**Product**
A long-stroke subwoofer driver for cars, in the 12-inch class.

**Who needs it and why**
- Owners who want deep bass from a small box in the boot.
- Installers, who want a clean front with no screws in sight.

**Performance**
- Plays below 100 Hz in sealed or ported boxes of 35 to 45 litres.
- Moves 1.2 litres of air each way without the drive fading.
- Overdriven to 1.8 litres each way, it must not knock.
- Free-air resonance below 30 Hz.
- Takes music from a 750 W amplifier, rated into 3 ohms, for hours. The amplifier needs at least 2 ohms of DC resistance.

**Fit**
- Box cut-out 268 mm; eight ISO 4762 M5 screws on a 290 mm circle.
- Outside diameter up to 355 mm; depth behind the box face up to 275 mm.
- Mass up to 22 kg.
- Bare speaker wire up to 8 AWG, connected without tools.
- Mounting screws hidden after fitting; the driver can be removed and refitted without damage.
- No air leak between driver and box.

**Loads and surroundings**
- Hangs by its rim on an upright panel; road shocks of 8 g.
- A wire tugged with 80 N must not damage the terminals.
- Damp car boot, -20 to 60 °C.

**Business**
- 10,000 a year.
- A premium product: performance comes before cost, but not at any price.
- We are a loudspeaker maker. Dedicated tooling is affordable at this volume.
- Final assembly is bench work by hand with simple gauges; there is no automatic alignment equipment.

---

**How much cone, how much stroke**

The brief fixes the air, 1.2 litres each way, and the hole in the box. Area and stroke are mine to trade.

The usual layout puts the surround inside the mounting screws. The M5 heads start about 141 mm from the axis. After an 8 mm glue land, a 40 mm roll has its middle at 113 mm. That gives 401 cm² and needs 30 mm of stroke. The screws would also show.

I let the roll pass over the screws instead. Its middle moves out to 131.5 mm, so the piston area is π × 13.15² = 543 cm². Now 1.2 litres needs 22 mm, and the overdrive case of 1.8 litres needs 33 mm. The rim grows to 320 mm, within the 355 allowed.

**A tall coil in a short gap**

The force must hold over at least 22 mm each way. A short coil in a tall gap would do it: a 20 mm winding needs a 64 mm top plate. At the same diameters that plate weighs about 8 kg more than a 20 mm one and breaks the 22 kg limit.

So the winding is tall and the gap short. Two layers of 106 turns at 0.75 mm pitch stand 79.5 mm high in a 20 mm plate. The overhang is (79.5 - 20) / 2 = 29.8 mm each way. Four layers with the same number of turns would stand only 40 mm high and overhang by 10 mm. An even number of layers also brings both wire ends out at the top.

The wire is 0.67 mm copper, 51.4 m long: 0.0172 × 51.4 / 0.353 = 2.5 ohms at 20 °C and 2.1 at -20 °C, above the amplifier's 2. Wire of 0.7 mm would have 2.3 ohms, but only 1.9 in the cold.

**The motor**

Three bought ferrite rings, 190 x 90 x 16 mm, sit between mild steel plates. The mass limit leaves room for ferrite, so I don't pay for rare-earth magnets. The gap runs from a 74.2 mm pole to an 80 mm bore. Across its 2.9 mm lie 0.4 mm of clearance, the 0.3 mm former, a thin glue line, 1.5 mm of winding and 0.65 mm of clearance.

I estimate 0.75 T in the gap. The 12.9 m of wire there gives 9.7 N/A, and stray field on both sides should bring it to about 15 N/A; both are to be measured. I design for 47 V, which is what 750 W into 3 ohms means. The peak current at 20 °C is then at most 47 × 1.41 / 2.5 = 26.5 A, and the force about 395 N.

An aluminium ring inside the magnets lowers the coil's inductance, and a pole that reaches 25 mm past the top plate helps to even it out over the stroke. The back plate has a 28 mm well for the coil's tail.

**Springs that also stop the cone**

No bearing guides the cone. A foam surround and a cloth spider, about 100 mm apart, keep the coil centred and stop it rocking.

The spider spans 53 mm. Waves a quarter as high as wide would hold 61 mm of cloth and go taut at 31 mm, short of the overdrive case. Half-round waves hold π/2 × 53 = 83 mm. At 40 mm of travel the straight line is only 66 mm, so the cloth stiffens without going taut. That stiffening is the soft stop. It must hold the cone short of 44 mm, where the leads would meet the top plate; that is still to be worked out.

Spider and surround should give about 11 N/mm together. With 0.43 kg moving, resonance is √(11000 / 0.43) / 2π = 25 Hz.

**Carrying coil force to a wide dish**

A 75 mm coil drives a 222 mm dish. One thin shell would flex between them, so a W-shaped rear cone is glued behind the dish in two rings. Both are flame-retardant polypropylene, 1.2 mm thick. The rear cone stays open in the middle until last, so that the centring shims can come out. A glass-filled PPS adaptor joins it to the former and withstands the heat there.

**Getting the heat out**

On bass noise with the same peaks as a 47 V tone I estimate 220 W in the coil and 2.5 W/K shed to the steel, a rise of about 88 K. With the steel at 100 °C the coil reaches about 190 °C. Wire and epoxy are therefore of class 220, and the former is aluminium, to be anodised, and slit so that it isn't a shorted turn. In a 60 °C boot, though, the motor's 0.1 m² of surface sheds only some 40 W with the steel at 100 °C. Hours of such noise would take it well past that. Most music heats it less; how hot hours of music make it must be worked out, and cooling fins added if that too passes 100 °C.

The pole's bore is blind at the front. Some of the air leaves through six cross holes in its head, after sweeping the former; the rest leaves through eight slots in the adaptor. The spider pumps air through the basket's windows.

**Screws under the foam**

The surround's foot is not glued. It stands round an upright wall on the basket, held by a 3 mm wire hoop, and a split aluminium ring clips over hoop and ledge. The installer takes off the ring and hoop, folds the foam inward and drives the screws. Air that leaks past the screws stays under the roll. A foam gasket outside them seals the flange to the box.

**The frame between box and motor**

The motor weighs about 17 kg, so 8 g is some 1350 N, acting about 50 mm beyond the end of a 137 mm deep frame. Six pairs of legs run from the flange to six M6 screws. At 10,000 a year a die-cast aluminium basket pays for its die and brings the flange, ledge, spider seat and terminal bosses in one piece. The die halves meet in the windows. Only the feet and holes are machined.

**Making the rest**

The steel plates are forged near to shape and turned, with each gap or bore cut in the same chucking as its magnet face. The pole is a separate turned bar, because a tool can then finish its running face down to the well's floor. Dish, rear cone, adaptor, spider ring, terminal board and motor cover are moulded with even walls, and with draft on the taller ones. The surround is hot-pressed foam. Magnets, screws, push terminals and tinsel leads are bought.

**Assembly by hand**

1. Press the pole into the back plate; glue in the aluminium ring, then the magnets and top plate round a gap gauge. Add the cover.
2. Fit the terminals to the basket and screw the basket to the motor.
3. Build coil, adaptor, spider and leads as one group.
4. Lay the spider ring in the basket and lower the group over the pole on shims. The ring floats 0.7 mm each way on the basket, so the shims decide the centre; then glue it.
5. Solder the leads to the terminals. Glue on rear cone and surround; fit hoop and clamp ring.
6. Pull the shims, glue in the dish, stick on badge and gasket, magnetise, and sweep-test.

**Check against the brief**

- Air, 1.2 litres: missed in a sealed box. The winding's overhang allows 1.6 litres, and the travel reached is to be tested, but a sealed 35-litre box adds about 12 N/mm; 395 / 23 is then 17 mm, or 0.9 litre. The spider must be softened until it and the surround are half as stiff together, with the foam left as it is: 395 / 17.5 is 23 mm, or 1.2 litres. That is barely enough, for a cool coil and an estimated force, so it must be measured in that box. At 190 °C the coil has 4.2 ohms and the same sum gives 13.5 mm, or 0.7 litre; what resonance adds must be calculated, and the motor strengthened if it falls short. The softer spider also weakens the soft stop, which must be worked out for it.
- Below 100 Hz, sealed or ported: not shown; the response in 35 and 45 litres must be calculated with the softer spider.
- Overdrive, 1.8 litres: the former clears the well's floor by 12 mm at 33 mm of travel, and the leads the top plate by 11. The foam roll's path past the basket's mouth is tight near 40 mm and is to be tested.
- Resonance: 25 Hz by estimate, and lower with the softer spider; to be tested, since it rests on the cloth's stiffness.
- 750 W music: to be tested. A steady full-voltage tone into a blocked coil would overheat it. Luggage can block the cone, and foam and plastic burn, so surround, spider, rear cone and dish are of self-extinguishing grades; a coil burnt out on purpose must set none of them alight.
- DC resistance: met, 2.5 ohms at 20 °C and 2.1 at -20 °C.
- Cut-out and screws: met; the body behind the flange is 266 mm for a 268 mm hole, with eight 5.5 mm holes on a 290 mm circle.
- Diameter and depth: met, 320 of 355 mm and 248 of 275 mm.
- Mass: met, 19.2 of 22 kg.
- 8 AWG wire: met by the bought push terminals, with 4.5 mm holes: 15.9 mm² for 8.4 of copper.
- Hidden screws: met, the roll covers them out to 151 mm and their heads end at 149. Refitting without damage: to be tested.
- Seal to the box: to be tested.
- 8 g shock: to be tested. I estimate 65 MPa at the worst leg root under 1600 N, against a yield of 160.
- 80 N tug: the board sees about 36 MPa in a pull along the terminal, and breaks near 130. A sideways tug also twists the board and is to be tested.
- Damp and temperature: to be tested.
- Cost: not costed; tooling and bought parts need quotes before release.

Three weak spots remain. Sensitivity is low, about 82 dB for a watt, the price of a heavy coil and long stroke. The spider's fatigue life can't be calculated and needs full-stroke running before release. The foam must be stiff enough that suction in the box, about 5 kPa at 1.2 litres in 35, doesn't fold the roll inward; its grade and thickness are to be settled against that.

Two changes are not yet in the model below: the former's anodising, and one that holds up its release, the softer spider, until it gives 1.2 litres in the sealed 35-litre box and passes the overdrive test without a knock. The burn-out holds up the release too, until the foam, cloth and plastic pass it.

design.py (build123d, millimetres) builds the pieces and their assembly, and ends with product, the parts list, where each made piece names the folder of its shop programs. Its other words: bodies: what moves as one, the first standing still; joins: how the copies of a body hold; joints: a tree, each at 0 in the pose drawn; holds_by: the pair that keeps a setting, or hand, or load; order: each copy with the way it comes from, and how far; show: about six seconds of the product at work; stands: false if it is held, hung or bolted down; mounted: what a wall, door or bench holds; slings: cloth or cord fast to two bodies; part_of: the larger machine; yearly: how many are made in a year; spec: the ratings, loads, sizes and flows of such a product; tolerances: datums, sizes and fits that matter, by piece.

FILE: design.py
"""Long-stroke 12 inch subwoofer driver. Heights run along its axis, forward from the back of the clamp ring."""
import math

from build123d import *


# Rim: basket flange, foam foot, hoop and clamp ring
RIM_R, CLAMP_H, CLAMP_T, CLAMP_REACH, CLAMP_ANGLE = 160, 14, 1.5, 3.7, 359.5
FLANGE_Z, FLANGE_T, FLANGE_R, LEDGE_R, LEDGE_T = -1, 5, 155.5, 158.2, 5.5
WALL_R, WALL_Z = 151, 12.5  # upright wall inside the surround's skirt
MOUNT_HOLES, MOUNT_PCD, MOUNT_D, HEAD_SEAT, CUT_OUT = 8, 290, 5.5, 9, 268  # for the box's ISO 4762 M5 screws and its cut-out
HOOP_WIRE, HOOP_R, HOOP_Z = 3, 154.7, 10.5  # the hoop sinks a third into the foam
LAND_R, REBATE, GASKET_W, GASKET_T = 149.5, 2, 5, 3  # the land meets the box when the gasket outside it is squeezed by a third
LEDGE_Z = CLAMP_T + LEDGE_T
MOUNT_PLACES = PolarLocations(MOUNT_PCD / 2, MOUNT_HOLES, 180 / MOUNT_HOLES).locations

# Basket: six pairs of legs, each pair on one foot
PAIRS, FIRST_PAIR = 6, 30
LEG_R, LEG_ROOT, LEG_T, LEG_EDGE, KNEE_R, KNEE_Z, TOE_R, FOOT_Z, FOOT_T = CUT_OUT / 2 - 1, 4, 6, 1.2, 125.5, -99, 104, -138, 6
PILOT_R, PILOT_H, PILOT_W = 92, 3, 3  # a lip under each foot centres the basket on the top plate
PAIR_HALF, PAIR_TAPER, PAIR_SPREAD = 33.5, 6, 17  # half width at the knee, and the sides' slopes in degrees
SLOT_HALF, SLOT_TAPER, SLOT_FLOOR = 16, 6.5, 114
BAND_R, BAND_W, BAND_Z, BAND_T, TONGUE_H, TONGUE_PLAY = 115, 7.5, -96, 4, 2.5, 0.7
SKIRT_Z, WINDOW_CORNER, APRON_HALF, APRON_Z = -30, 4, 31, -108
KNEE_POCKET, POCKET_ANGLE = ((113.5, -93, 14, 9), (111.5, -117, 10, 2.5)), 9.5  # cores out each knee: radius, height and size at its ends
FLOOR_R, FLOOR_W, FLOOR_GAP, RIB_Y, RIB_T = 62, 22, 2.5, 10, 3.5  # air passes under the floor ring
SCREW_R, SCREW_D, SCREW_L, SCREW_HOLE = 76, 6, 16, 6.6
PLATE_TAP, BOSS_TAP = (6, 12, 5, 15), (4, 11, 3.3, 13.5)  # thread and its depth, tap drill and its depth
FLOOR_Z, SEAT_R = FOOT_Z + FOOT_T, BAND_R - BAND_W
SCREW_PLACES = PolarLocations(SCREW_R, PAIRS, FIRST_PAIR).locations

# Surround, dish and rear cone
FOAM, ROLL_R, ROLL_CENTRE, ROLL_Z, ROLL_FLANK = 3, 20, 131.5, 15.5, 24
DISH_R, BOWL_R, DISH_Z, BOWL_DEPTH, CONE_T = 111, 105, 13.5, 25, 1.2
BADGE_D, BADGE_T, BADGE_R, BADGE_SUNK = 20, 0.5, 85, 0.15
CONE_R, LAND, GLUE = 113, 7, 0.1  # rear cone, its glue lands and glue line
MOUTH_R = 39  # the coil's centring shims come out through the open middle of the rear cone
BREATHER_R, BREATHER_D = 75, 1  # lets the air between the cones out as it warms
LIP_Z = DISH_Z - CONE_T - FOAM
SPHERE = (BOWL_R**2 + BOWL_DEPTH**2) / (2 * BOWL_DEPTH)
SPHERE_Z = DISH_Z - BOWL_DEPTH + SPHERE

# Spider: half-round waves from the outside in, soft over the linear stroke and stiffer beyond it. Two plies give 10 N/mm
SPIDER_T, WAVES, WAVE_RISE, STROKE = 0.65, (6.5, 6.5, 6, 5.5, 5.5, 5, 5, 4.5, 4.5, 4), 0.5, 40
WAVE_BLEND = 1  # where the waves run into the lands
RING_H, RING_T, RING_LIP = 5.5, 2, 1.5
CUFF_H = SPIDER_T + WAVE_RISE * WAVES[0]
SEAT_Z, NECK_R, SPIDER_R = BAND_Z + RING_H, SEAT_R - sum(WAVES), BAND_R - RING_LIP

# Voice coil: 51 m of copper in two layers, 2.5 ohms (3 nominal), 2 mH at 1 kHz, about 15 N an ampere; 0.43 kg moves, about 82 dB for a watt
FORMER_R, FORMER_T, SEAM, FORMER_TAIL, COLLAR_T, COLLAR_SEAM = 37.5, 0.3, 1, 1, 0.5, 3
WIRE, WIRE_PITCH, LAYERS, TURNS, WIRE_BEND = 0.67, 0.75, 2, 106, 1.2  # the pitch is the largest size over enamel and bond coat, IEC 60317 grade 1B
ADAPTOR_R, ADAPTOR_LEDGE, ADAPTOR_H, ADAPTOR_T, VENTS = 47.5, 53, 24, 2, 8
COIL_R, COIL_H, COIL_T = FORMER_R + FORMER_T + GLUE / 2, TURNS * WIRE_PITCH, LAYERS * WIRE_PITCH
LAYER_RS = [COIL_R + (k + 0.5) * WIRE_PITCH for k in range(LAYERS)]
ADAPTOR_Z = SEAT_Z - ADAPTOR_T

# Motor: about 0.75 T in the gap, which the winding overhangs by 30 mm each way
COVER_R, COVER_Z, COVER_H, COVER_T, COVER_EDGE, COVER_DRAFT = 100.5, -145, 72, 2.5, 2, 1
PLATE_R, PLATE_STEP_R, PLATE_T, GAP_R = 96, PILOT_R - 0.05, 20, 40  # the gap leaves 0.65 round the winding, 0.5 when it is hot
MAGNETS, MAGNET_OD, MAGNET_ID, MAGNET_T = 3, 190, 90, 16
POLE_R, POLE_PROUD, HEAD_R, HEAD_H, SPIGOT_D, SPIGOT_L, PRESS = FORMER_R - 0.4, 5, 35, 20, 50, 14, 0.06
VENT_D, VENT_CAP, FLARE = 24, 10, 3  # the pole's bore is blind, so that the pumped air sweeps the former
BACK_R, BACK_T, BUMP_R, BUMP_T, WELL_R, WELL_DEPTH = 98.5, 11, 58, 15, 42.5, 28
SHORT_SEAT_D, SHORT_SEAT_H, SHORT_END = 88, 3, 1  # the shorting ring's seat and end room; it clears fired magnets that are 2% small
COVER_BACK_R = COVER_R + COVER_H * math.tan(math.radians(COVER_DRAFT))
PLATE_Z = FOOT_Z - PLATE_T
STEP_H = COVER_Z - COVER_T - PLATE_Z
BACK_Z = PLATE_Z - MAGNETS * MAGNET_T
POLE_Z = BACK_Z - WELL_DEPTH
POLE_H = FOOT_Z + POLE_PROUD - POLE_Z
SHORT_R, SHORT_H = (SHORT_SEAT_D - GLUE) / 2, SHORT_SEAT_H + MAGNETS * MAGNET_T - SHORT_END
CROSS_HOLES = ((6, 10, POLE_H + 7), (3, 6, 5))  # through the pole's head and into the well: number, diameter and height
COIL_Z = FOOT_Z - PLATE_T / 2 - COIL_H / 2
FORMER_H = ADAPTOR_Z + ADAPTOR_H - COIL_Z + FORMER_TAIL
COLLAR_H = ADAPTOR_Z - COIL_Z - COIL_H
LEAD_OUT_Z, LEAD_OUT_R = COIL_H + COLLAR_H - WIRE / 2, ADAPTOR_LEDGE - 1

# Terminals: sprung push posts for bare wire up to 8 AWG, and flat tinsel leads
BOARD_X, BOARD_Z, BOARD_L, BOARD_W, BOARD_T, BOARD_HOLE = -109.5, -122, 57, 16, 4, 4.5
BOSS_PITCH, BOSS_D, BOARD_SCREW_D, BOARD_SCREW_L, BOARD_WASHER = 46, 8.2, 4, 12, 0.8
POST_PITCH, POST_HOLE, POST_FLAT, POST_D, POST_SHANK, SHANK_L, WIRE_HOLE = 19, 8, 6.5, 12, 8, 11, 4.5
POST_COLLAR, POST_CAP, POST_WASHER, POST_PUSH, STUD_D, STUD_L, NUT_AF, NUT_H = 3, 13, 2, 4, 4, 18, 7, 3.2
TAG_W, TAG_T, TAG_REACH, TAG_H = 8, 0.8, 7, 9
LEAD_W, LEAD_T, LEAD_LAP = 4, 0.7, 5
BOSS_Z = BOARD_Z + BOARD_T
TAG_Z = BOSS_Z + POST_WASHER + NUT_H
POST_YS, BOSS_YS = (POST_PITCH / 2, -POST_PITCH / 2), (-BOSS_PITCH / 2, BOSS_PITCH / 2)
POST_R, POST_ANGLES = math.hypot(BOARD_X, POST_PITCH / 2), [math.degrees(math.atan2(y, BOARD_X)) for y in POST_YS]

UP, DOWN = (Align.CENTER, Align.CENTER, Align.MIN), (Align.CENTER, Align.CENTER, Align.MAX)


def tan(degrees):
    return math.tan(math.radians(degrees))


def outline(*corners, plane=Plane.XZ):
    """A closed outline, by default in radius and height; a third number rounds that corner."""
    with BuildSketch(plane) as sketch:
        Polygon(*[c[:2] for c in corners], align=None)
        for u, v, radius in (c for c in corners if len(c) == 3):
            fillet(sketch.vertices().sort_by_distance((u, v, 0))[0], radius)
    return sketch.sketch


def tapped_hole(d, depth, drill, drilled):
    with BuildPart() as hole:
        revolve(outline((0, 0), (d / 2, 0), (d / 2, depth), (drill / 2, depth), (drill / 2, drilled), (0, drilled + 0.3 * drill)), Axis.Z)
    return hole.part


def bowl(r, behind=0):
    """Height of the dish's face at radius r, or of a surface so far behind it."""
    return SPHERE_Z - math.sqrt((SPHERE + behind) ** 2 - r**2)


def sector(half, spread):
    """A wedge about +x, 2 x half wide at the knee, that narrows toward the motor."""
    def level(z):
        side = [(x, half + (x - KNEE_R) * tan(spread) + (z - KNEE_Z) * tan(PAIR_TAPER)) for x in (FLOOR_R - 10, RIM_R)]
        return outline(*[(x, -y) for x, y in side], *side[::-1], plane=Plane.XY.offset(z))
    with BuildPart() as wedge:
        loft([level(FOOT_Z - 5), level(0)])
    return wedge.part


def window():
    """The wide window about +x. It lies between two pairs, and begins behind a skirt that joins them."""
    side = [(x, x * tan(180 / PAIRS)) for x in (FLOOR_R - 10, LEG_R + 5)]
    with BuildPart() as room:
        extrude(outline(*[(x, -y) for x, y in side], *side[::-1], plane=Plane.XY.offset(SKIRT_Z)), FOOT_Z - 4 - SKIRT_Z)
        with PolarLocations(0, 2, -180 / PAIRS, 720 / PAIRS):
            add(sector(PAIR_HALF, PAIR_SPREAD), mode=Mode.SUBTRACT)
        fillet(room.edges().group_by(Axis.Z)[-1].sort_by(SortBy.LENGTH)[-2:], WINDOW_CORNER)
    return room.part


def leg_slot():
    """The rounded groove that parts the two legs of a pair and runs out in the foot."""
    def level(z):
        floor = SLOT_FLOOR + (z - BAND_Z) * (LEG_R - KNEE_R) / (FLANGE_Z - KNEE_Z)
        near, far = (SLOT_HALF + (x - KNEE_R) * tan(PAIR_SPREAD) - (z - KNEE_Z) * tan(SLOT_TAPER) for x in (floor, RIM_R))
        return outline((floor, -near, 0.65 * near), (RIM_R, -far), (RIM_R, far), (floor, near, 0.65 * near), plane=Plane.XY.offset(z))
    with BuildPart() as slot:
        loft([level(FOOT_Z), level(FLANGE_Z)])
    return slot.part


def leg_inside():
    """The inner face of foot and leg, from the floor to the flange."""
    return [(TOE_R - 4, FLOOR_Z, 3), (SEAT_R - 2, FLOOR_Z + 10, 5), (SEAT_R - 0.5, BAND_Z - BAND_T), (BAND_R - 1, BAND_Z - BAND_T / 2),
            (BAND_R - 1, BAND_Z), (KNEE_R - LEG_T, BAND_Z, 1), (LEG_R - LEG_ROOT, FLANGE_Z)]


def leg_outside(edge):
    """Whether an edge lies on the outer face of leg or knee."""
    p = edge @ 0.5
    lean = (LEG_R - KNEE_R) / (FLANGE_Z - KNEE_Z) if p.Z > KNEE_Z else (KNEE_R - TOE_R) / (KNEE_Z - FOOT_Z)
    return abs(math.hypot(p.X, p.Y) - KNEE_R - lean * (p.Z - KNEE_Z)) < 0.3 and FOOT_Z + 1 < p.Z < FLANGE_Z - 1


def make_basket(stock=0):
    """With stock, the casting before it is drilled and its feet are faced and bored."""
    sole, pilot = FOOT_Z - stock, PILOT_R - stock
    with BuildPart() as wall:
        revolve(outline((LEG_R, FLANGE_Z), (KNEE_R, KNEE_Z, 3), (TOE_R, FOOT_Z), (PILOT_R + PILOT_W + 0.3, FOOT_Z), (PILOT_R + PILOT_W, FOOT_Z - PILOT_H),
                        (pilot, FOOT_Z - PILOT_H), (pilot - stock / 2, sole), (FLOOR_R + 4, sole), (FLOOR_R + 3, FLOOR_Z), *leg_inside()), Axis.Z)
        with PolarLocations(0, PAIRS, FIRST_PAIR + 180 / PAIRS):
            add(window(), mode=Mode.SUBTRACT)
        sides = wall.faces().filter_by(lambda f: f.center().Z < BAND_Z / 2 and 0.05 < -f.normal_at().Z < 0.15 and f.geom_type != GeomType.CONE)
        fillet([e for side in sides for e in side.edges() if leg_outside(e)], LEG_EDGE)
    with BuildPart() as rib:
        for z, start, end, thick in ((FLOOR_Z - 1, FLOOR_R + 6, TOE_R + 1, RIB_T), (APRON_Z, SEAT_R - 3, SEAT_R + 1, RIB_T / 2)):
            with BuildSketch(Plane.XY.offset(z)), Locations((start, RIB_Y)):
                Rectangle(end - start, thick, align=(Align.MIN, Align.CENTER))
        loft()
    with BuildPart() as pocket:
        for r, z, long, wide in KNEE_POCKET:
            with BuildSketch(Plane.XY.offset(z)), Locations((r, 0)):
                SlotOverall(long, wide, rotation=90)
        loft()
    with BuildPart() as apron:
        revolve(outline((BAND_R - 4.5, BAND_Z - 2), (BAND_R - 0.5, BAND_Z - 2), (BAND_R - 1, APRON_Z, 1), (BAND_R - 4, APRON_Z, 1)), Axis.Z)
        add(sector(KNEE_R * tan(APRON_HALF), APRON_HALF), mode=Mode.INTERSECT)
    with BuildPart() as basket:
        inner, outer = SEAT_R + RING_T + TONGUE_PLAY, BAND_R - RING_T - TONGUE_PLAY
        revolve(outline((SEAT_R, BAND_Z), (inner, BAND_Z, 0.6), (inner + 0.2, BAND_Z + TONGUE_H), (outer - 0.2, BAND_Z + TONGUE_H), (outer, BAND_Z, 0.6),
                        (BAND_R, BAND_Z), (BAND_R - 0.2, BAND_Z - BAND_T), (SEAT_R - 0.5, BAND_Z - BAND_T)), Axis.Z)  # band under the spider ring
        revolve(outline((FLOOR_R, FLOOR_Z), (FLOOR_R + FLOOR_W, FLOOR_Z), (FLOOR_R + FLOOR_W - 0.3, FOOT_Z + FLOOR_GAP, 1),
                        (FLOOR_R + 0.3, FOOT_Z + FLOOR_GAP, 1)), Axis.Z)  # floor ring
        add(wall.part)
        with PolarLocations(0, PAIRS, FIRST_PAIR):
            add([rib.part, rib.part.mirror(Plane.XZ)])
        with PolarLocations(0, 2, 90):
            add(apron.part)
        with PolarLocations(0, PAIRS, FIRST_PAIR):
            add([leg_slot(), *[pocket.part.rotate(Axis.Z, a) for a in (-POCKET_ANGLE, POCKET_ANGLE)]], mode=Mode.SUBTRACT)
        top, mouth, rebate = FLANGE_Z + FLANGE_T, LEG_R - LEG_ROOT, FLANGE_Z + REBATE
        revolve(outline((mouth, FLANGE_Z), (LAND_R, FLANGE_Z), (LAND_R + 0.2, rebate), (FLANGE_R, rebate), (FLANGE_R + 0.2, CLAMP_T),
                        (LEDGE_R - 0.1, CLAMP_T), (LEDGE_R, top), (LEDGE_R - 0.1, LEDGE_Z), (WALL_R + 0.3, LEDGE_Z), (WALL_R, WALL_Z, 0.7),
                        (WALL_R - 1.1, WALL_Z), (WALL_R - 1.7, WALL_Z - 0.6), (WALL_R - 2.2, top, 0.8), (mouth + 5.5, top, 3), (mouth + 0.3, FLANGE_Z + 1.2, 1)),
                Axis.Z)  # flange, ledge and wall; the mouth is bevelled to clear the roll on the back stroke
        with Locations((0, 0, top - 0.3)), Locations(MOUNT_PLACES):
            Cone(HEAD_SEAT / 2, HEAD_SEAT / 2 + 0.2, WALL_Z, rotation=(0, 0, 180), align=UP, mode=Mode.SUBTRACT)  # a seat for each screw's head, let into the wall
        with Locations(*[(BOARD_X, y, BOSS_Z) for y in BOSS_YS]):
            Cone(BOSS_D / 2, BOSS_D / 2 + (BAND_Z - BOSS_Z) * tan(1.2), BAND_Z - BOSS_Z, align=UP)
            if not stock:
                add(tapped_hole(*BOSS_TAP), mode=Mode.SUBTRACT)
        if not stock:
            with Locations((0, 0, top)), Locations(MOUNT_PLACES):
                Cylinder(MOUNT_D / 2, FLANGE_T, align=DOWN, mode=Mode.SUBTRACT)
            with Locations((0, 0, FOOT_Z)), Locations(SCREW_PLACES):
                Cylinder(SCREW_HOLE / 2, FOOT_T, align=UP, mode=Mode.SUBTRACT)
    return basket.part


def make_surround():
    inner, foot = ROLL_CENTRE - ROLL_R, LEDGE_Z + FOAM
    with BuildPart() as surround:
        with BuildSketch(Plane.XZ):
            with BuildLine():
                face, back = (CenterArc((ROLL_CENTRE, ROLL_Z), r, ROLL_FLANK, 180 - ROLL_FLANK) for r in (ROLL_R, ROLL_R - FOAM))
                Polyline(face @ 1, (inner - 0.2, LIP_Z + FOAM), (BOWL_R, LIP_Z + FOAM), (BOWL_R, LIP_Z), (inner + FOAM - 0.3, LIP_Z), back @ 1)
                Polyline(face @ 0, (WALL_R + FOAM, WALL_Z + 0.6), (WALL_R + FOAM + 0.2, foot), (LEDGE_R - 0.2, foot), (LEDGE_R - 0.2, LEDGE_Z),
                         (WALL_R + 0.3, LEDGE_Z), (WALL_R, WALL_Z), back @ 0)
            make_face()
        revolve(axis=Axis.Z)
    return surround.part


def badge_place():
    return Pos(BADGE_R, 0, bowl(BADGE_R)) * Rot(0, -math.degrees(math.asin(BADGE_R / SPHERE)), 0) * Pos(0, 0, -BADGE_SUNK)


def make_dish():
    with BuildPart() as dish:
        with BuildSketch(Plane.XZ) as section:
            with BuildLine():
                face = RadiusArc((0, bowl(0)), (BOWL_R, DISH_Z), -SPHERE)
                back = RadiusArc((0, bowl(0, CONE_T)), (BOWL_R - 0.2, bowl(BOWL_R - 0.2, CONE_T)), -SPHERE - CONE_T)
                Polyline(face @ 1, (DISH_R, DISH_Z), (DISH_R, DISH_Z - CONE_T), (BOWL_R, DISH_Z - CONE_T), back @ 1)
                Line(face @ 0, back @ 0)
            make_face()
            fillet(section.vertices().group_by(Axis.Y)[-1], 0.8)
        revolve(axis=Axis.Z)
        with Locations(badge_place()):
            Cone(BADGE_D / 2 + 0.1, BADGE_D / 2 + 1.1, 1, align=UP, mode=Mode.SUBTRACT)  # flat seat for the badge
    return dish.part


def make_badge():  # self-adhesive
    with BuildPart() as badge:
        Cylinder(BADGE_D / 2, BADGE_T, align=UP)
    return badge.part


def cone_face():
    """The rear cone's front face from its mouth out: glue land, brace, sleeve on the adaptor, trough, cone, glue land and lip."""
    def land(r):
        return r, bowl(r, CONE_T + GLUE)
    edge = math.sqrt((SPHERE + CONE_T + GLUE) ** 2 - (SPHERE_Z - LIP_Z) ** 2)
    sleeve, trough, cuff = ADAPTOR_R + GLUE + CONE_T, SEAT_Z + SPIDER_T + CONE_T, SEAT_Z + CUFF_H
    return [land(MOUTH_R - 1), (*land(MOUTH_R + LAND), 2), (sleeve - 0.25, ADAPTOR_Z + ADAPTOR_H + 2),
            (sleeve, cuff + 3), (sleeve + SPIDER_T, cuff + 1), (sleeve + SPIDER_T + 0.05, trough, 0.6), (NECK_R - 1.5, trough, 0.6),
            (*land(edge - LAND), 3), (edge, LIP_Z), (CONE_R, LIP_Z)]


def make_rear_cone():  # W section
    face = cone_face()
    with BuildPart() as cone:
        with BuildSketch(Plane.XZ):
            with BuildLine():
                FilletPolyline(*[c[:2] for c in face], radius=[c[2] if len(c) == 3 else 0 for c in face[1:-1]])
                offset(amount=CONE_T, side=Side.RIGHT)
            make_face()
        revolve(axis=Axis.Z)
        Hole(MOUTH_R)
        with Locations((BREATHER_R, 0)):
            Hole(BREATHER_D / 2)
    return cone.part


def spider_rolls():
    """The half waves of the spider's front face, from the outside in."""
    starts = [SEAT_R - sum(WAVES[:k]) for k in range(len(WAVES))]
    return [Edge.make_three_point_arc((r, SPIDER_T), (r - width / 2, SPIDER_T + (-1) ** k * WAVE_RISE * width), (r - width, SPIDER_T))
            for k, (r, width) in enumerate(zip(starts, WAVES))]


def spider_face(height):
    """The spider's front face from the outside in: cuff, land, rolls, land, cuff."""
    outer, inner = SPIDER_R - GLUE - SPIDER_T, ADAPTOR_R + GLUE + SPIDER_T
    with BuildLine() as line:
        Polyline((outer, height), (outer, SPIDER_T), (SEAT_R, SPIDER_T))
        add(spider_rolls())
        Polyline((NECK_R, SPIDER_T), (inner, SPIDER_T), (inner, height))
        for r in (SEAT_R, NECK_R):
            fillet(line.vertices().sort_by_distance((r, SPIDER_T, 0))[0], WAVE_BLEND)
    return line.line


def make_spider():
    with BuildPart() as spider:
        with BuildSketch(Plane.XZ):
            with BuildLine():
                add(spider_face(CUFF_H))
                offset(amount=SPIDER_T, side=Side.LEFT)
            make_face()
        revolve(axis=Axis.Z)
    return spider.part


def make_lead():
    """Braid that rises from its tag, follows the back of every roll, and laps the winding's lead-out under the adaptor's ledge."""
    *rolls, last = spider_rolls()
    tag, tag_top, lap = POST_R - TAG_REACH - TAG_T + SPIDER_T, TAG_Z + TAG_H - SEAT_Z, SPIDER_T - ADAPTOR_T - WIRE
    with BuildPart() as lead:
        with BuildSketch(Plane.XZ):
            for depth, mode in ((SPIDER_T + LEAD_T, Mode.ADD), (SPIDER_T, Mode.SUBTRACT)):
                with BuildLine():
                    Polyline((tag, tag_top - LEAD_LAP), (tag, tag_top + 2), (SEAT_R, 1 - RING_H), (SEAT_R, SPIDER_T))
                    add([*rolls, last.trim(0, 0.5)])
                    Polyline(last @ 0.5, (NECK_R, lap), (LEAD_OUT_R - LEAD_LAP, lap))
                    offset(amount=depth, side=Side.LEFT)
                make_face(mode=mode)
        extrude(amount=LEAD_W / 2, both=True)
    return lead.part

def make_spider_ring():
    with BuildPart() as ring:
        revolve(outline((SEAT_R, 0), (BAND_R, 0), (BAND_R - 0.1, RING_H + CUFF_H, 0.5), (SPIDER_R + 0.1, RING_H + CUFF_H), (SPIDER_R, RING_H),
                        (SEAT_R + 0.1, RING_H)), Axis.Z)
        revolve(outline((SEAT_R + RING_T, 0), (BAND_R - RING_T, 0), (BAND_R - RING_T - 0.1, RING_H - RING_T), (SEAT_R + RING_T + 0.1, RING_H - RING_T)),
                Axis.Z, mode=Mode.SUBTRACT)  # groove for the basket's tongue
    return ring.part

def make_adaptor():
    lean, bore = ADAPTOR_H * tan(0.6), COIL_R
    with BuildPart() as vent:
        with BuildSketch() as slot:
            Circle(ADAPTOR_R - ADAPTOR_T)
            Circle(bore + ADAPTOR_T, mode=Mode.SUBTRACT)
            start = ADAPTOR_T / 2 / math.sin(math.pi / VENTS)
            Polygon((start, 0), (start + 60, -60 * tan(180 / VENTS)), (start + 60, 60 * tan(180 / VENTS)), align=None, mode=Mode.INTERSECT)
            fillet(slot.vertices().filter_by(lambda v: abs(v.Y) > 1), 1)
        extrude(amount=ADAPTOR_H, taper=-0.6)
    with BuildPart() as adaptor:
        revolve(outline((bore, 0), (ADAPTOR_LEDGE, 0), (ADAPTOR_LEDGE, ADAPTOR_T), (ADAPTOR_R, ADAPTOR_T), (ADAPTOR_R - lean, ADAPTOR_H),
                        (bore + lean, ADAPTOR_H)), Axis.Z)
        with PolarLocations(0, VENTS):
            add(vent.part, mode=Mode.SUBTRACT)
    return adaptor.part


def wrap(r, thickness, height, gap):
    """A rolled strip with an open seam on +x."""
    seam = math.degrees(gap / r)
    with BuildPart() as strip:
        revolve(outline((r, 0), (r + thickness, 0), (r + thickness, height), (r, height)).rotate(Axis.Z, seam / 2), Axis.Z, 360 - seam)
    return strip.part


def make_former():  # the open seam keeps it from being a shorted turn
    return wrap(FORMER_R, FORMER_T, FORMER_H, SEAM)


def make_collar():  # glass cloth, wetted with the coil's epoxy; the inner lead-out lies in its seam
    return wrap(COIL_R, COLLAR_T, COLLAR_H, COLLAR_SEAM)


def make_winding():  # its turns are drawn as one ring; both ends run up the neck and out along the adaptor's ledge
    with BuildPart() as winding:
        Cylinder(COIL_R + COIL_T, COIL_H, align=UP)
        Hole(COIL_R)
        for r, angle in zip(LAYER_RS, POST_ANGLES):
            with BuildLine(Plane.XZ.rotated((0, 0, angle))) as lead_out:
                FilletPolyline((r, COIL_H - WIRE), (r, LEAD_OUT_Z), (LEAD_OUT_R, LEAD_OUT_Z), radius=WIRE_BEND)
            with BuildSketch(Plane(lead_out.line @ 0)):
                Circle(WIRE / 2)
            sweep(path=lead_out.line)
    return winding.part


def make_top_plate():
    with BuildPart() as plate:
        revolve(outline((GAP_R, 0), (PLATE_R, 0), (PLATE_R, STEP_H), (PLATE_STEP_R, STEP_H), (PLATE_STEP_R, PLATE_T - 1), (PLATE_STEP_R - 1, PLATE_T),
                        (GAP_R + 1, PLATE_T), (GAP_R, PLATE_T - 1)), Axis.Z)
        with Locations((0, 0, PLATE_T)), Locations(SCREW_PLACES):
            add(tapped_hole(*PLATE_TAP), rotation=(180, 0, 0), mode=Mode.SUBTRACT)
    return plate.part


def bump():
    """The forged back of the back plate, which makes room for the well."""
    return [(BUMP_R, -WELL_DEPTH - BUMP_T, 5), (BUMP_R + 1.5, -WELL_DEPTH + 2, 8), (BACK_R - 18, -BACK_T, 8)]


def make_back_plate():  # with a well for the coil and a seat for the shorting ring
    bore, seat = SPIGOT_D / 2, SHORT_SEAT_D / 2
    with BuildPart() as plate:
        revolve(outline((bore, -WELL_DEPTH - BUMP_T), *bump(), (BACK_R, -BACK_T), (BACK_R, 0), (seat, 0), (seat, -SHORT_SEAT_H, 0.8),
                        (WELL_R, -SHORT_SEAT_H), (WELL_R, -WELL_DEPTH, 0.8), (bore + 1, -WELL_DEPTH), (bore, -WELL_DEPTH - 1)), Axis.Z)
    return plate.part


def make_pole():  # a piece of its own, so that it is turned straight down to the well's floor
    spigot, vent, top = (SPIGOT_D + PRESS) / 2, VENT_D / 2, POLE_H + HEAD_H
    with BuildPart() as pole:
        revolve(outline((0, top - VENT_CAP + 0.3 * VENT_D), (vent, top - VENT_CAP), (vent, FLARE - SPIGOT_L), (vent + FLARE, -SPIGOT_L),
                        (spigot - 0.5, -SPIGOT_L), (spigot, 2 - SPIGOT_L), (spigot, 0, 0.8), (POLE_R, 0), (POLE_R, POLE_H),
                        (HEAD_R, POLE_H + POLE_R - HEAD_R), (HEAD_R, top - 1), (HEAD_R - 1, top), (0, top)), Axis.Z)
        for count, d, z in CROSS_HOLES:
            with Locations((0, 0, z)), PolarLocations(VENT_D / 4, count):
                Cylinder(d / 2, POLE_R, rotation=(0, 90, 0), align=UP, mode=Mode.SUBTRACT)
    return pole.part


def make_shorting_ring():  # halves the coil's inductance and evens it over the stroke, and takes heat from its tail
    with BuildPart() as ring:
        Cylinder(SHORT_R, SHORT_H, align=UP)
        chamfer(ring.edges().sort_by(Axis.Z)[0], 0.6)
        Hole(GAP_R)
    return ring.part


def make_magnet():
    with BuildPart() as magnet:
        Cylinder(MAGNET_OD / 2, MAGNET_T, align=UP)
        Hole(MAGNET_ID / 2)
        chamfer(magnet.edges().filter_by(GeomType.CIRCLE), 0.8)
    return magnet.part


def make_cover():
    bore = PLATE_STEP_R + 0.2
    with BuildPart() as cover:
        revolve(outline((bore + 0.1, 0), (COVER_R, 0, COVER_EDGE), (COVER_BACK_R, -COVER_H, COVER_EDGE), (COVER_BACK_R - COVER_T, -COVER_H),
                        (COVER_R - COVER_T, -COVER_T, 1), (bore, -COVER_T)), Axis.Z)
    return cover.part


def clamp_section():
    """Out from the rim's radius, and forward: a C with a lead-in under the ledge and a barb that hooks over the hoop."""
    tip, under = HOOP_R - RIM_R - 1.2, HOOP_Z + HOOP_WIRE / 2
    return [(0.8 - CLAMP_REACH, 0), (0, 0), (0, CLAMP_H - 3), (-2.4, CLAMP_H), (tip + 1, CLAMP_H), (tip, WALL_Z), (tip, under - 0.6), (tip + 0.8, under),
            (-3.1, under), (-CLAMP_T, under - 2), (-CLAMP_T, CLAMP_T), (-CLAMP_REACH, CLAMP_T), (-CLAMP_REACH, 0.8)]


def make_clamp_ring():
    with BuildPart() as ring:
        revolve(outline(*[(RIM_R + u, z) for u, z in clamp_section()]), Axis.Z, CLAMP_ANGLE)
    return ring.part


def make_hoop():
    with BuildPart() as hoop:
        Torus(HOOP_R, HOOP_WIRE / 2)
    return hoop.part


def make_gasket():  # outside the screws, so that air that leaks past them stays in the box
    return make_washer(2 * (FLANGE_R - GASKET_W), 2 * FLANGE_R, GASKET_T)


def post_hole(play=0):
    """The binding post's panel hole: two flats keep it from turning, with its wire hole pointing outward."""
    with BuildSketch() as hole:
        Circle(POST_HOLE / 2 - play)
        Rectangle(POST_HOLE, POST_FLAT - 2 * play, mode=Mode.INTERSECT)
    return hole.sketch


def make_terminal_board():
    with BuildPart() as board:
        with BuildSketch():
            RectangleRounded(BOARD_W, BOARD_L, 6)
            with Locations(*[(0, y) for y in POST_YS]):
                add(post_hole(), mode=Mode.SUBTRACT)
            with Locations(*[(0, y) for y in BOSS_YS]):
                Circle(BOARD_HOLE / 2, mode=Mode.SUBTRACT)
        extrude(amount=BOARD_T)
    return board.part


def make_post_collar():
    with BuildPart() as collar:
        Cylinder(POST_D / 2, POST_COLLAR, align=UP)
        extrude(post_hole(0.1), -2)
        Hole(STUD_D / 2 + 0.05)
        with BuildSketch():
            RegularPolygon(0.53 * STUD_D + 0.05, 6, major_radius=False)
        extrude(amount=POST_COLLAR, mode=Mode.SUBTRACT)
    return collar.part


def make_post():
    with BuildPart() as post:
        Cylinder(STUD_D / 2, STUD_L, align=DOWN)
        with BuildSketch():
            RegularPolygon(0.53 * STUD_D, 6, major_radius=False)
        extrude(amount=POST_COLLAR)
        with Locations((0, 0, POST_COLLAR)):
            Cylinder(POST_SHANK / 2, SHANK_L, align=UP)
        with Locations((0, 0, POST_COLLAR + POST_PUSH)):
            Cylinder(WIRE_HOLE / 2, POST_D, rotation=(0, 90, 0), mode=Mode.SUBTRACT)
    return post.part


def make_post_cap():
    """Pushed in, its wire hole lines up with the post's; let go, the spring inside clamps the wire between them."""
    with BuildPart() as cap:
        with Locations((0, 0, POST_COLLAR + POST_PUSH)):
            Cylinder(POST_D / 2, POST_CAP, align=UP)
            chamfer(cap.edges().group_by(Axis.Z)[-1], 1)
            Cylinder(POST_SHANK / 2 + 0.05, SHANK_L, align=UP, mode=Mode.SUBTRACT)
            with Locations((0, 0, POST_PUSH)):
                Cylinder(WIRE_HOLE / 2, 2 * POST_D, rotation=(0, 90, 0), mode=Mode.SUBTRACT)
    return cap.part


def make_washer(bore, d, thickness):
    with BuildPart() as washer:
        Cylinder(d / 2, thickness, align=UP)
        Hole(bore / 2)
    return washer.part


def make_nut():
    with BuildPart() as nut:
        with BuildSketch():
            RegularPolygon(NUT_AF / 2, 6, major_radius=False)
            Circle(STUD_D / 2, mode=Mode.SUBTRACT)
        extrude(amount=NUT_H)
    return nut.part


def make_tag():
    """A ring on the stud, with its tail on -x bent forward."""
    with BuildPart() as tag:
        with BuildSketch():
            Circle(TAG_W / 2)
            Rectangle(TAG_REACH, LEAD_W + 1, align=(Align.MAX, Align.CENTER))
            Circle(STUD_D / 2 + 0.15, mode=Mode.SUBTRACT)
        extrude(amount=TAG_T)
        with Locations((-TAG_REACH - TAG_T / 2, 0)):
            Box(TAG_T, LEAD_W + 1, TAG_H, align=UP)
    return tag.part


def make_screw(d, length, head):
    with BuildPart() as screw:
        Cylinder(d / 2, length, align=DOWN)
        Cylinder(head / 2, d, align=UP)
        with BuildSketch(Plane.XY.offset(d)):
            RegularPolygon((d - 1) / 2, 6, major_radius=False)
        extrude(amount=-0.55 * d, mode=Mode.SUBTRACT)
    return screw.part


HEEL = (RIM_R - COVER_BACK_R + COVER_EDGE, COVER_H - COVER_Z - COVER_EDGE)
TILT = math.degrees(math.atan2(*HEEL) - math.asin(COVER_EDGE / math.hypot(*HEEL)))
POSE = Pos(0, 0, RIM_R * math.cos(math.radians(TILT))) * Rot(0, TILT - 90, 0)


def at(z, x=0, y=0):
    return POSE * Pos(x, y, z)


def on_board(y):
    return at(BOARD_Z, BOARD_X, y) * Rot(180, 0, 0)


if __name__ == "__main__":
    magnet, screw, board_screw = make_magnet(), make_screw(SCREW_D, SCREW_L, 10), make_screw(BOARD_SCREW_D, BOARD_SCREW_L, 7)
    collar, post, cap, nut, tag, lead = make_post_collar(), make_post(), make_post_cap(), make_nut(), make_tag(), make_lead()
    washer, board_washer = make_washer(STUD_D + 0.1, POST_D, POST_WASHER), make_washer(4.3, 9, BOARD_WASHER)
    assembly = Compound(children=[
        at(0) * make_basket(),  # Basket-1
        at(BACK_Z) * make_back_plate(),  # Back plate-1
        at(POLE_Z) * make_pole(),  # Pole-1
        at(BACK_Z - SHORT_SEAT_H) * make_shorting_ring(),  # Shorting ring-1
        *[at(BACK_Z + k * MAGNET_T) * magnet for k in range(MAGNETS)],  # Magnet
        at(PLATE_Z) * make_top_plate(),  # Top plate-1
        at(COVER_Z) * make_cover(),  # Motor cover-1
        *[at(FLOOR_Z) * place * screw for place in SCREW_PLACES],  # Basket screw
        at(BOARD_Z, BOARD_X) * make_terminal_board(),  # Terminal board-1
        *[on_board(y) * board_washer for y in BOSS_YS],  # Board washer
        *[on_board(y) * Pos(0, 0, BOARD_WASHER) * board_screw for y in BOSS_YS],  # Board screw
        on_board(POST_YS[0]) * collar,  # Red collar-1
        on_board(POST_YS[1]) * collar,  # Black collar-1
        on_board(POST_YS[0]) * cap,  # Red cap-1
        on_board(POST_YS[1]) * cap,  # Black cap-1
        *[on_board(y) * post for y in POST_YS],  # Binding post
        *[at(BOSS_Z, BOARD_X, y) * washer for y in POST_YS],  # Post washer
        *[at(z, BOARD_X, y) * nut for z in (TAG_Z - NUT_H, TAG_Z + TAG_T) for y in POST_YS],  # Post nut
        *[at(TAG_Z) * Rot(0, 0, angle) * Pos(POST_R, 0) * tag for angle in POST_ANGLES],  # Solder tag
        *[at(SEAT_Z) * Rot(0, 0, angle) * lead for angle in POST_ANGLES],  # Lead
        at(COIL_Z - FORMER_TAIL) * make_former(),  # Former-1
        at(COIL_Z) * make_winding(),  # Winding-1
        at(COIL_Z + COIL_H) * Rot(0, 0, POST_ANGLES[0]) * make_collar(),  # Coil collar-1
        at(ADAPTOR_Z) * make_adaptor(),  # Adaptor ring-1
        at(SEAT_Z) * make_spider(),  # Spider-1
        at(BAND_Z) * make_spider_ring(),  # Spider ring-1
        at(0) * make_rear_cone(),  # Rear cone-1
        at(0) * make_surround(),  # Surround-1
        at(0) * Rot(0, 0, 180) * make_dish(),  # Dish-1
        at(0) * Rot(0, 0, 180) * badge_place() * make_badge(),  # Badge-1
        at(HOOP_Z) * make_hoop(),  # Retaining hoop-1
        at(0) * Rot(0, 0, 90) * make_clamp_ring(),  # Clamp ring-1
        at(FLANGE_Z + REBATE - GASKET_T) * make_gasket(),  # Gasket-1
    ])


def point(x, y, z):
    return list(at(z, x, y).position)


def way(x, y, z):
    return list((at(z, x, y).position - POSE.position).normalized())


def copies(name, *numbers):
    return [f"{name}-{n}" for n in numbers]


def put(names, side, travel):
    return {"put": names, "from": way(0, 0, side), "travel": travel}


def made(folder, material, finish):
    return {"folder": folder, "material": material, "finish": finish}


BINDING_POST = "sprung push terminal for loudspeaker wire to 8 AWG, M4 stud with loose nuts and solder tag, 30 A"
MOTOR = ["Back plate-1", *copies("Magnet", 1, 2, 3), "Top plate-1"]
BASKET_SCREWS = copies("Basket screw", *range(1, PAIRS + 1))
product = {
    "name": "12 inch long-stroke subwoofer driver", "yearly": 10000,
    "pieces": {
        "Basket": made("basket", "aluminium A380", "black paint"),
        "Back plate": made("back_plate", "mild steel S235", "black paint"),
        "Pole": made("pole", "mild steel S235", "black paint"),
        "Shorting ring": made("shorting_ring", "aluminium 6061-T6", "aluminium"),
        "Top plate": made("top_plate", "mild steel S235", "black paint"),
        "Motor cover": made("cover", "PC-ABS", "#2c2c2e plastic"),
        "Terminal board": made("terminal_board", "PBT-GF30", "black plastic"),
        "Former": made("former", "aluminium 5052-H32", "aluminium"),
        "Winding": made("winding", "copper", "copper"),
        "Coil collar": made("collar", "fabric", "#e4dcc4 fabric"),
        "Adaptor ring": made("adaptor", "PPS-GF40", "black plastic"),
        "Spider": made("spider", "fabric FR", "#d69a22 fabric"),
        "Spider ring": made("spider_ring", "PA6-GF30", "black plastic"),
        "Rear cone": made("rear_cone", "PP FR", "black plastic"),
        "Surround": made("surround", "foam FR", "#3a3a3c foam"),
        "Dish": made("dish", "PP FR", "#303032 plastic"),
        "Badge": made("badge", "PET", "#c4c4c6 plastic"),
        "Retaining hoop": made("hoop", "mild steel S235", "zinc steel"),
        "Clamp ring": made("clamp_ring", "aluminium 6063-T6", "polished aluminium"),
        "Gasket": made("gasket", "foam", "black foam"),
        "Magnet": {"bought": f"ferrite ring {MAGNET_OD} x {MAGNET_ID} x {MAGNET_T}, Y35, magnetised along", "material": "hard ferrite",
                   "finish": "blackened grey ferrite", "grams": 1720},
        "Basket screw": {"bought": f"ISO4762 M{SCREW_D}x{SCREW_L}", "finish": "blackened steel"},
        "Board screw": {"bought": f"ISO4762 M{BOARD_SCREW_D}x{BOARD_SCREW_L}", "finish": "blackened steel"},
        "Board washer": {"bought": f"ISO7089 M{BOARD_SCREW_D}"},
        "Binding post": {"bought": BINDING_POST, "material": "brass, nickel-plated", "finish": "nickel", "grams": 6,
                         "threads": [{"male": True, "d": STUD_D, "pitch": 0.7, "from": [0, 0, 0], "to": [0, 0, -STUD_L]}]},
        **{f"{colour} {part}": {"bought": BINDING_POST, "finish": f"{colour.lower()} plastic", **more} for colour in ("Black", "Red") for part, more in (
            ("collar", {"material": "pa6", "grams": 0.4}), ("cap", {"material": "pa6 on a brass sleeve", "grams": 2.5}))},
        "Post washer": {"bought": BINDING_POST, "material": "pa6", "finish": "black plastic", "grams": 0.2},
        "Post nut": {"bought": f"ISO4032 M{STUD_D}"},
        "Solder tag": {"bought": BINDING_POST, "material": "brass, tinned", "finish": "tin", "grams": 0.6},
        "Lead": {"bought": f"flat tinsel lead wire {LEAD_W} x {LEAD_T}, 1.2 mm2 of tinned copper on aramid thread", "material": "tinsel webbing", "finish": "tin", "grams": 1.2}},
    "bodies": {"frame": ["Basket-1"], "cone": ["Former-1", "Winding-1", "Coil collar-1", "Adaptor ring-1", "Rear cone-1", "Dish-1", "Badge-1"],
               "black cap": ["Black cap-1"], "red cap": ["Red cap-1"]},
    "joins": [
        *[[a, b, "glue"] for a, b in zip(MOTOR, MOTOR[1:])],
        ["Pole-1", "Back plate-1", "press"], ["Shorting ring-1", "Back plate-1", "glue"],
        ["Motor cover-1", "Top plate-1", "glue"], ["Spider ring-1", "Basket-1", "glue"], ["Gasket-1", "Basket-1", "glue"],
        # Thread lock on all that the driver shakes
        *[[name, "Top plate-1", "glue"] for name in BASKET_SCREWS], *[[name, "Basket-1", "glue"] for name in copies("Board screw", 1, 2)],
        ["Post nut-3", "Binding post-1", "glue"], ["Post nut-4", "Binding post-2", "glue"],
        # The coil's joints are made with an epoxy for 220 C
        ["Winding-1", "Former-1", "glue"], ["Coil collar-1", "Former-1", "glue"], ["Adaptor ring-1", "Former-1", "glue"],
        ["Spider-1", "Spider ring-1", "glue"], ["Spider-1", "Adaptor ring-1", "glue"],
        # Each lead is stitched to every roll and unfolds with the cloth; its joint to the winding lies on the cool ledge, in a bead of glue
        *[[f"Lead-{n}", other, how] for n in (1, 2) for other, how in (("Spider-1", "sew"), ("Winding-1", "solder"), (f"Solder tag-{n}", "solder"))],
        ["Rear cone-1", "Adaptor ring-1", "glue"], ["Surround-1", "Rear cone-1", "glue"], ["Dish-1", "Rear cone-1", "glue"], ["Badge-1", "Dish-1", "glue"],
        ["Retaining hoop-1", "Surround-1", "press"], ["Clamp ring-1", "Basket-1", "snap"]],
    "joints": [
        # No guide touches the cone: it floats on spider and surround, the coil drives it and they spring it back
        {"name": "stroke", "type": "slide", "on": "frame", "moves": "cone", "at": point(0, 0, SEAT_Z), "axis": way(0, 0, 1),
         "range": [-STROKE, STROKE], "holds_by": "load"},
        *[{"name": cap, "type": "slide", "on": "frame", "moves": cap, "at": point(BOARD_X, y, BOARD_Z), "axis": way(0, 0, 1),
           "range": [0, POST_PUSH]} for cap, y in zip(("red cap", "black cap"), POST_YS)]],
    # The stop at each end is the stiffening spider, which holds the coil before the former would strike the well.
    "slings": [[name, "frame", "cone"] for name in ("Spider-1", "Surround-1", "Lead-1", "Lead-2")],
    "order": [
        {"put": ["Back plate-1"]}, *[put([name], 1, 140) for name in ("Pole-1", "Shorting ring-1", *MOTOR[1:], "Motor cover-1")],
        {"group": "terminals", "steps": [
            {"put": ["Terminal board-1"]},
            put(["Binding post-1", "Red collar-1", "Red cap-1"], -1, 30), put(["Binding post-2", "Black collar-1", "Black cap-1"], -1, 30),
            put(copies("Post washer", 1, 2), 1, 25), put(copies("Post nut", 1, 2), 1, 25), put(copies("Solder tag", 1, 2), 1, 25),
            put(copies("Post nut", 3, 4), 1, 25)]},
        {"group": "basket", "steps": [{"put": ["Basket-1"]}, put(["@terminals"], -1, 50),
                                      put(copies("Board washer", 1, 2), -1, 40), put(copies("Board screw", 1, 2), -1, 40)]},
        put(["@basket"], 1, 40), put(BASKET_SCREWS, 1, 170),
        {"group": "coil", "steps": [  # winding and collar are wound on the former, not slid on
            {"put": ["Former-1"]}, put(["Winding-1"], -1, 90), put(["Coil collar-1"], 1, 50), put(["Adaptor ring-1"], 1, 30),
            put(["Spider-1"], 1, 30), put(copies("Lead", 1, 2), -1, 110)]},
        # Shims between pole and former centre the coil; the spider ring floats on its tongue to suit
        put(["Spider ring-1"], 1, 120), put(["@coil"], 1, 210), put(["Rear cone-1"], 1, 120), put(["Surround-1"], 1, 30), put(["Retaining hoop-1"], 1, 35),
        put(["Clamp ring-1"], 1, 40),  # it is opened at its split and walked on round the rim
        # With both guides fixed, the shims are drawn out through the rear cone, and the dish closes it
        put(["Dish-1"], 1, 60), put(["Badge-1"], 1, 45), put(["Gasket-1"], -1, 260)],
    "show": [{"move": {"stroke": mm}, "seconds": seconds} for mm, seconds in
             ((12, 0.3), (-12, 0.4), (20, 0.4), (-20, 0.4), (28, 0.5), (-28, 0.5), (28, 0.5), (-28, 0.5), (28, 0.5), (-28, 0.5), (14, 0.5), (-7, 0.4), (0, 0.4))],
    # The pole's press fit is 0.02 to 0.1 tight
    "tolerances": {"Pole": {"features": [{"at": [(SPIGOT_D + PRESS) / 2, 0, -SPIGOT_L / 2], "size": "js8"}]},
                   "Back plate": {"features": [{"at": [SPIGOT_D / 2, 0, -WELL_DEPTH - BUMP_T / 2], "size": "JS8"}]}},
    "part_of": "subwoofer box", "stands": False, "mounted": ["Basket-1"],  # in use it hangs by its flange on eight screws

    "spec": {"watts": 750, "volts": 47, "grams": 19200,
             "loads": [{"on": "Top plate-1", "newtons": 395, "way": way(0, 0, -1)}, {"on": "Back plate-1", "newtons": 1600, "way": way(-1, 0, 0)},
                       {"on": "Binding post-1", "newtons": 100, "way": way(1, 0, 0)}],
             "mates": [["Basket-1", f"PCD {MOUNT_PCD}"]]}}
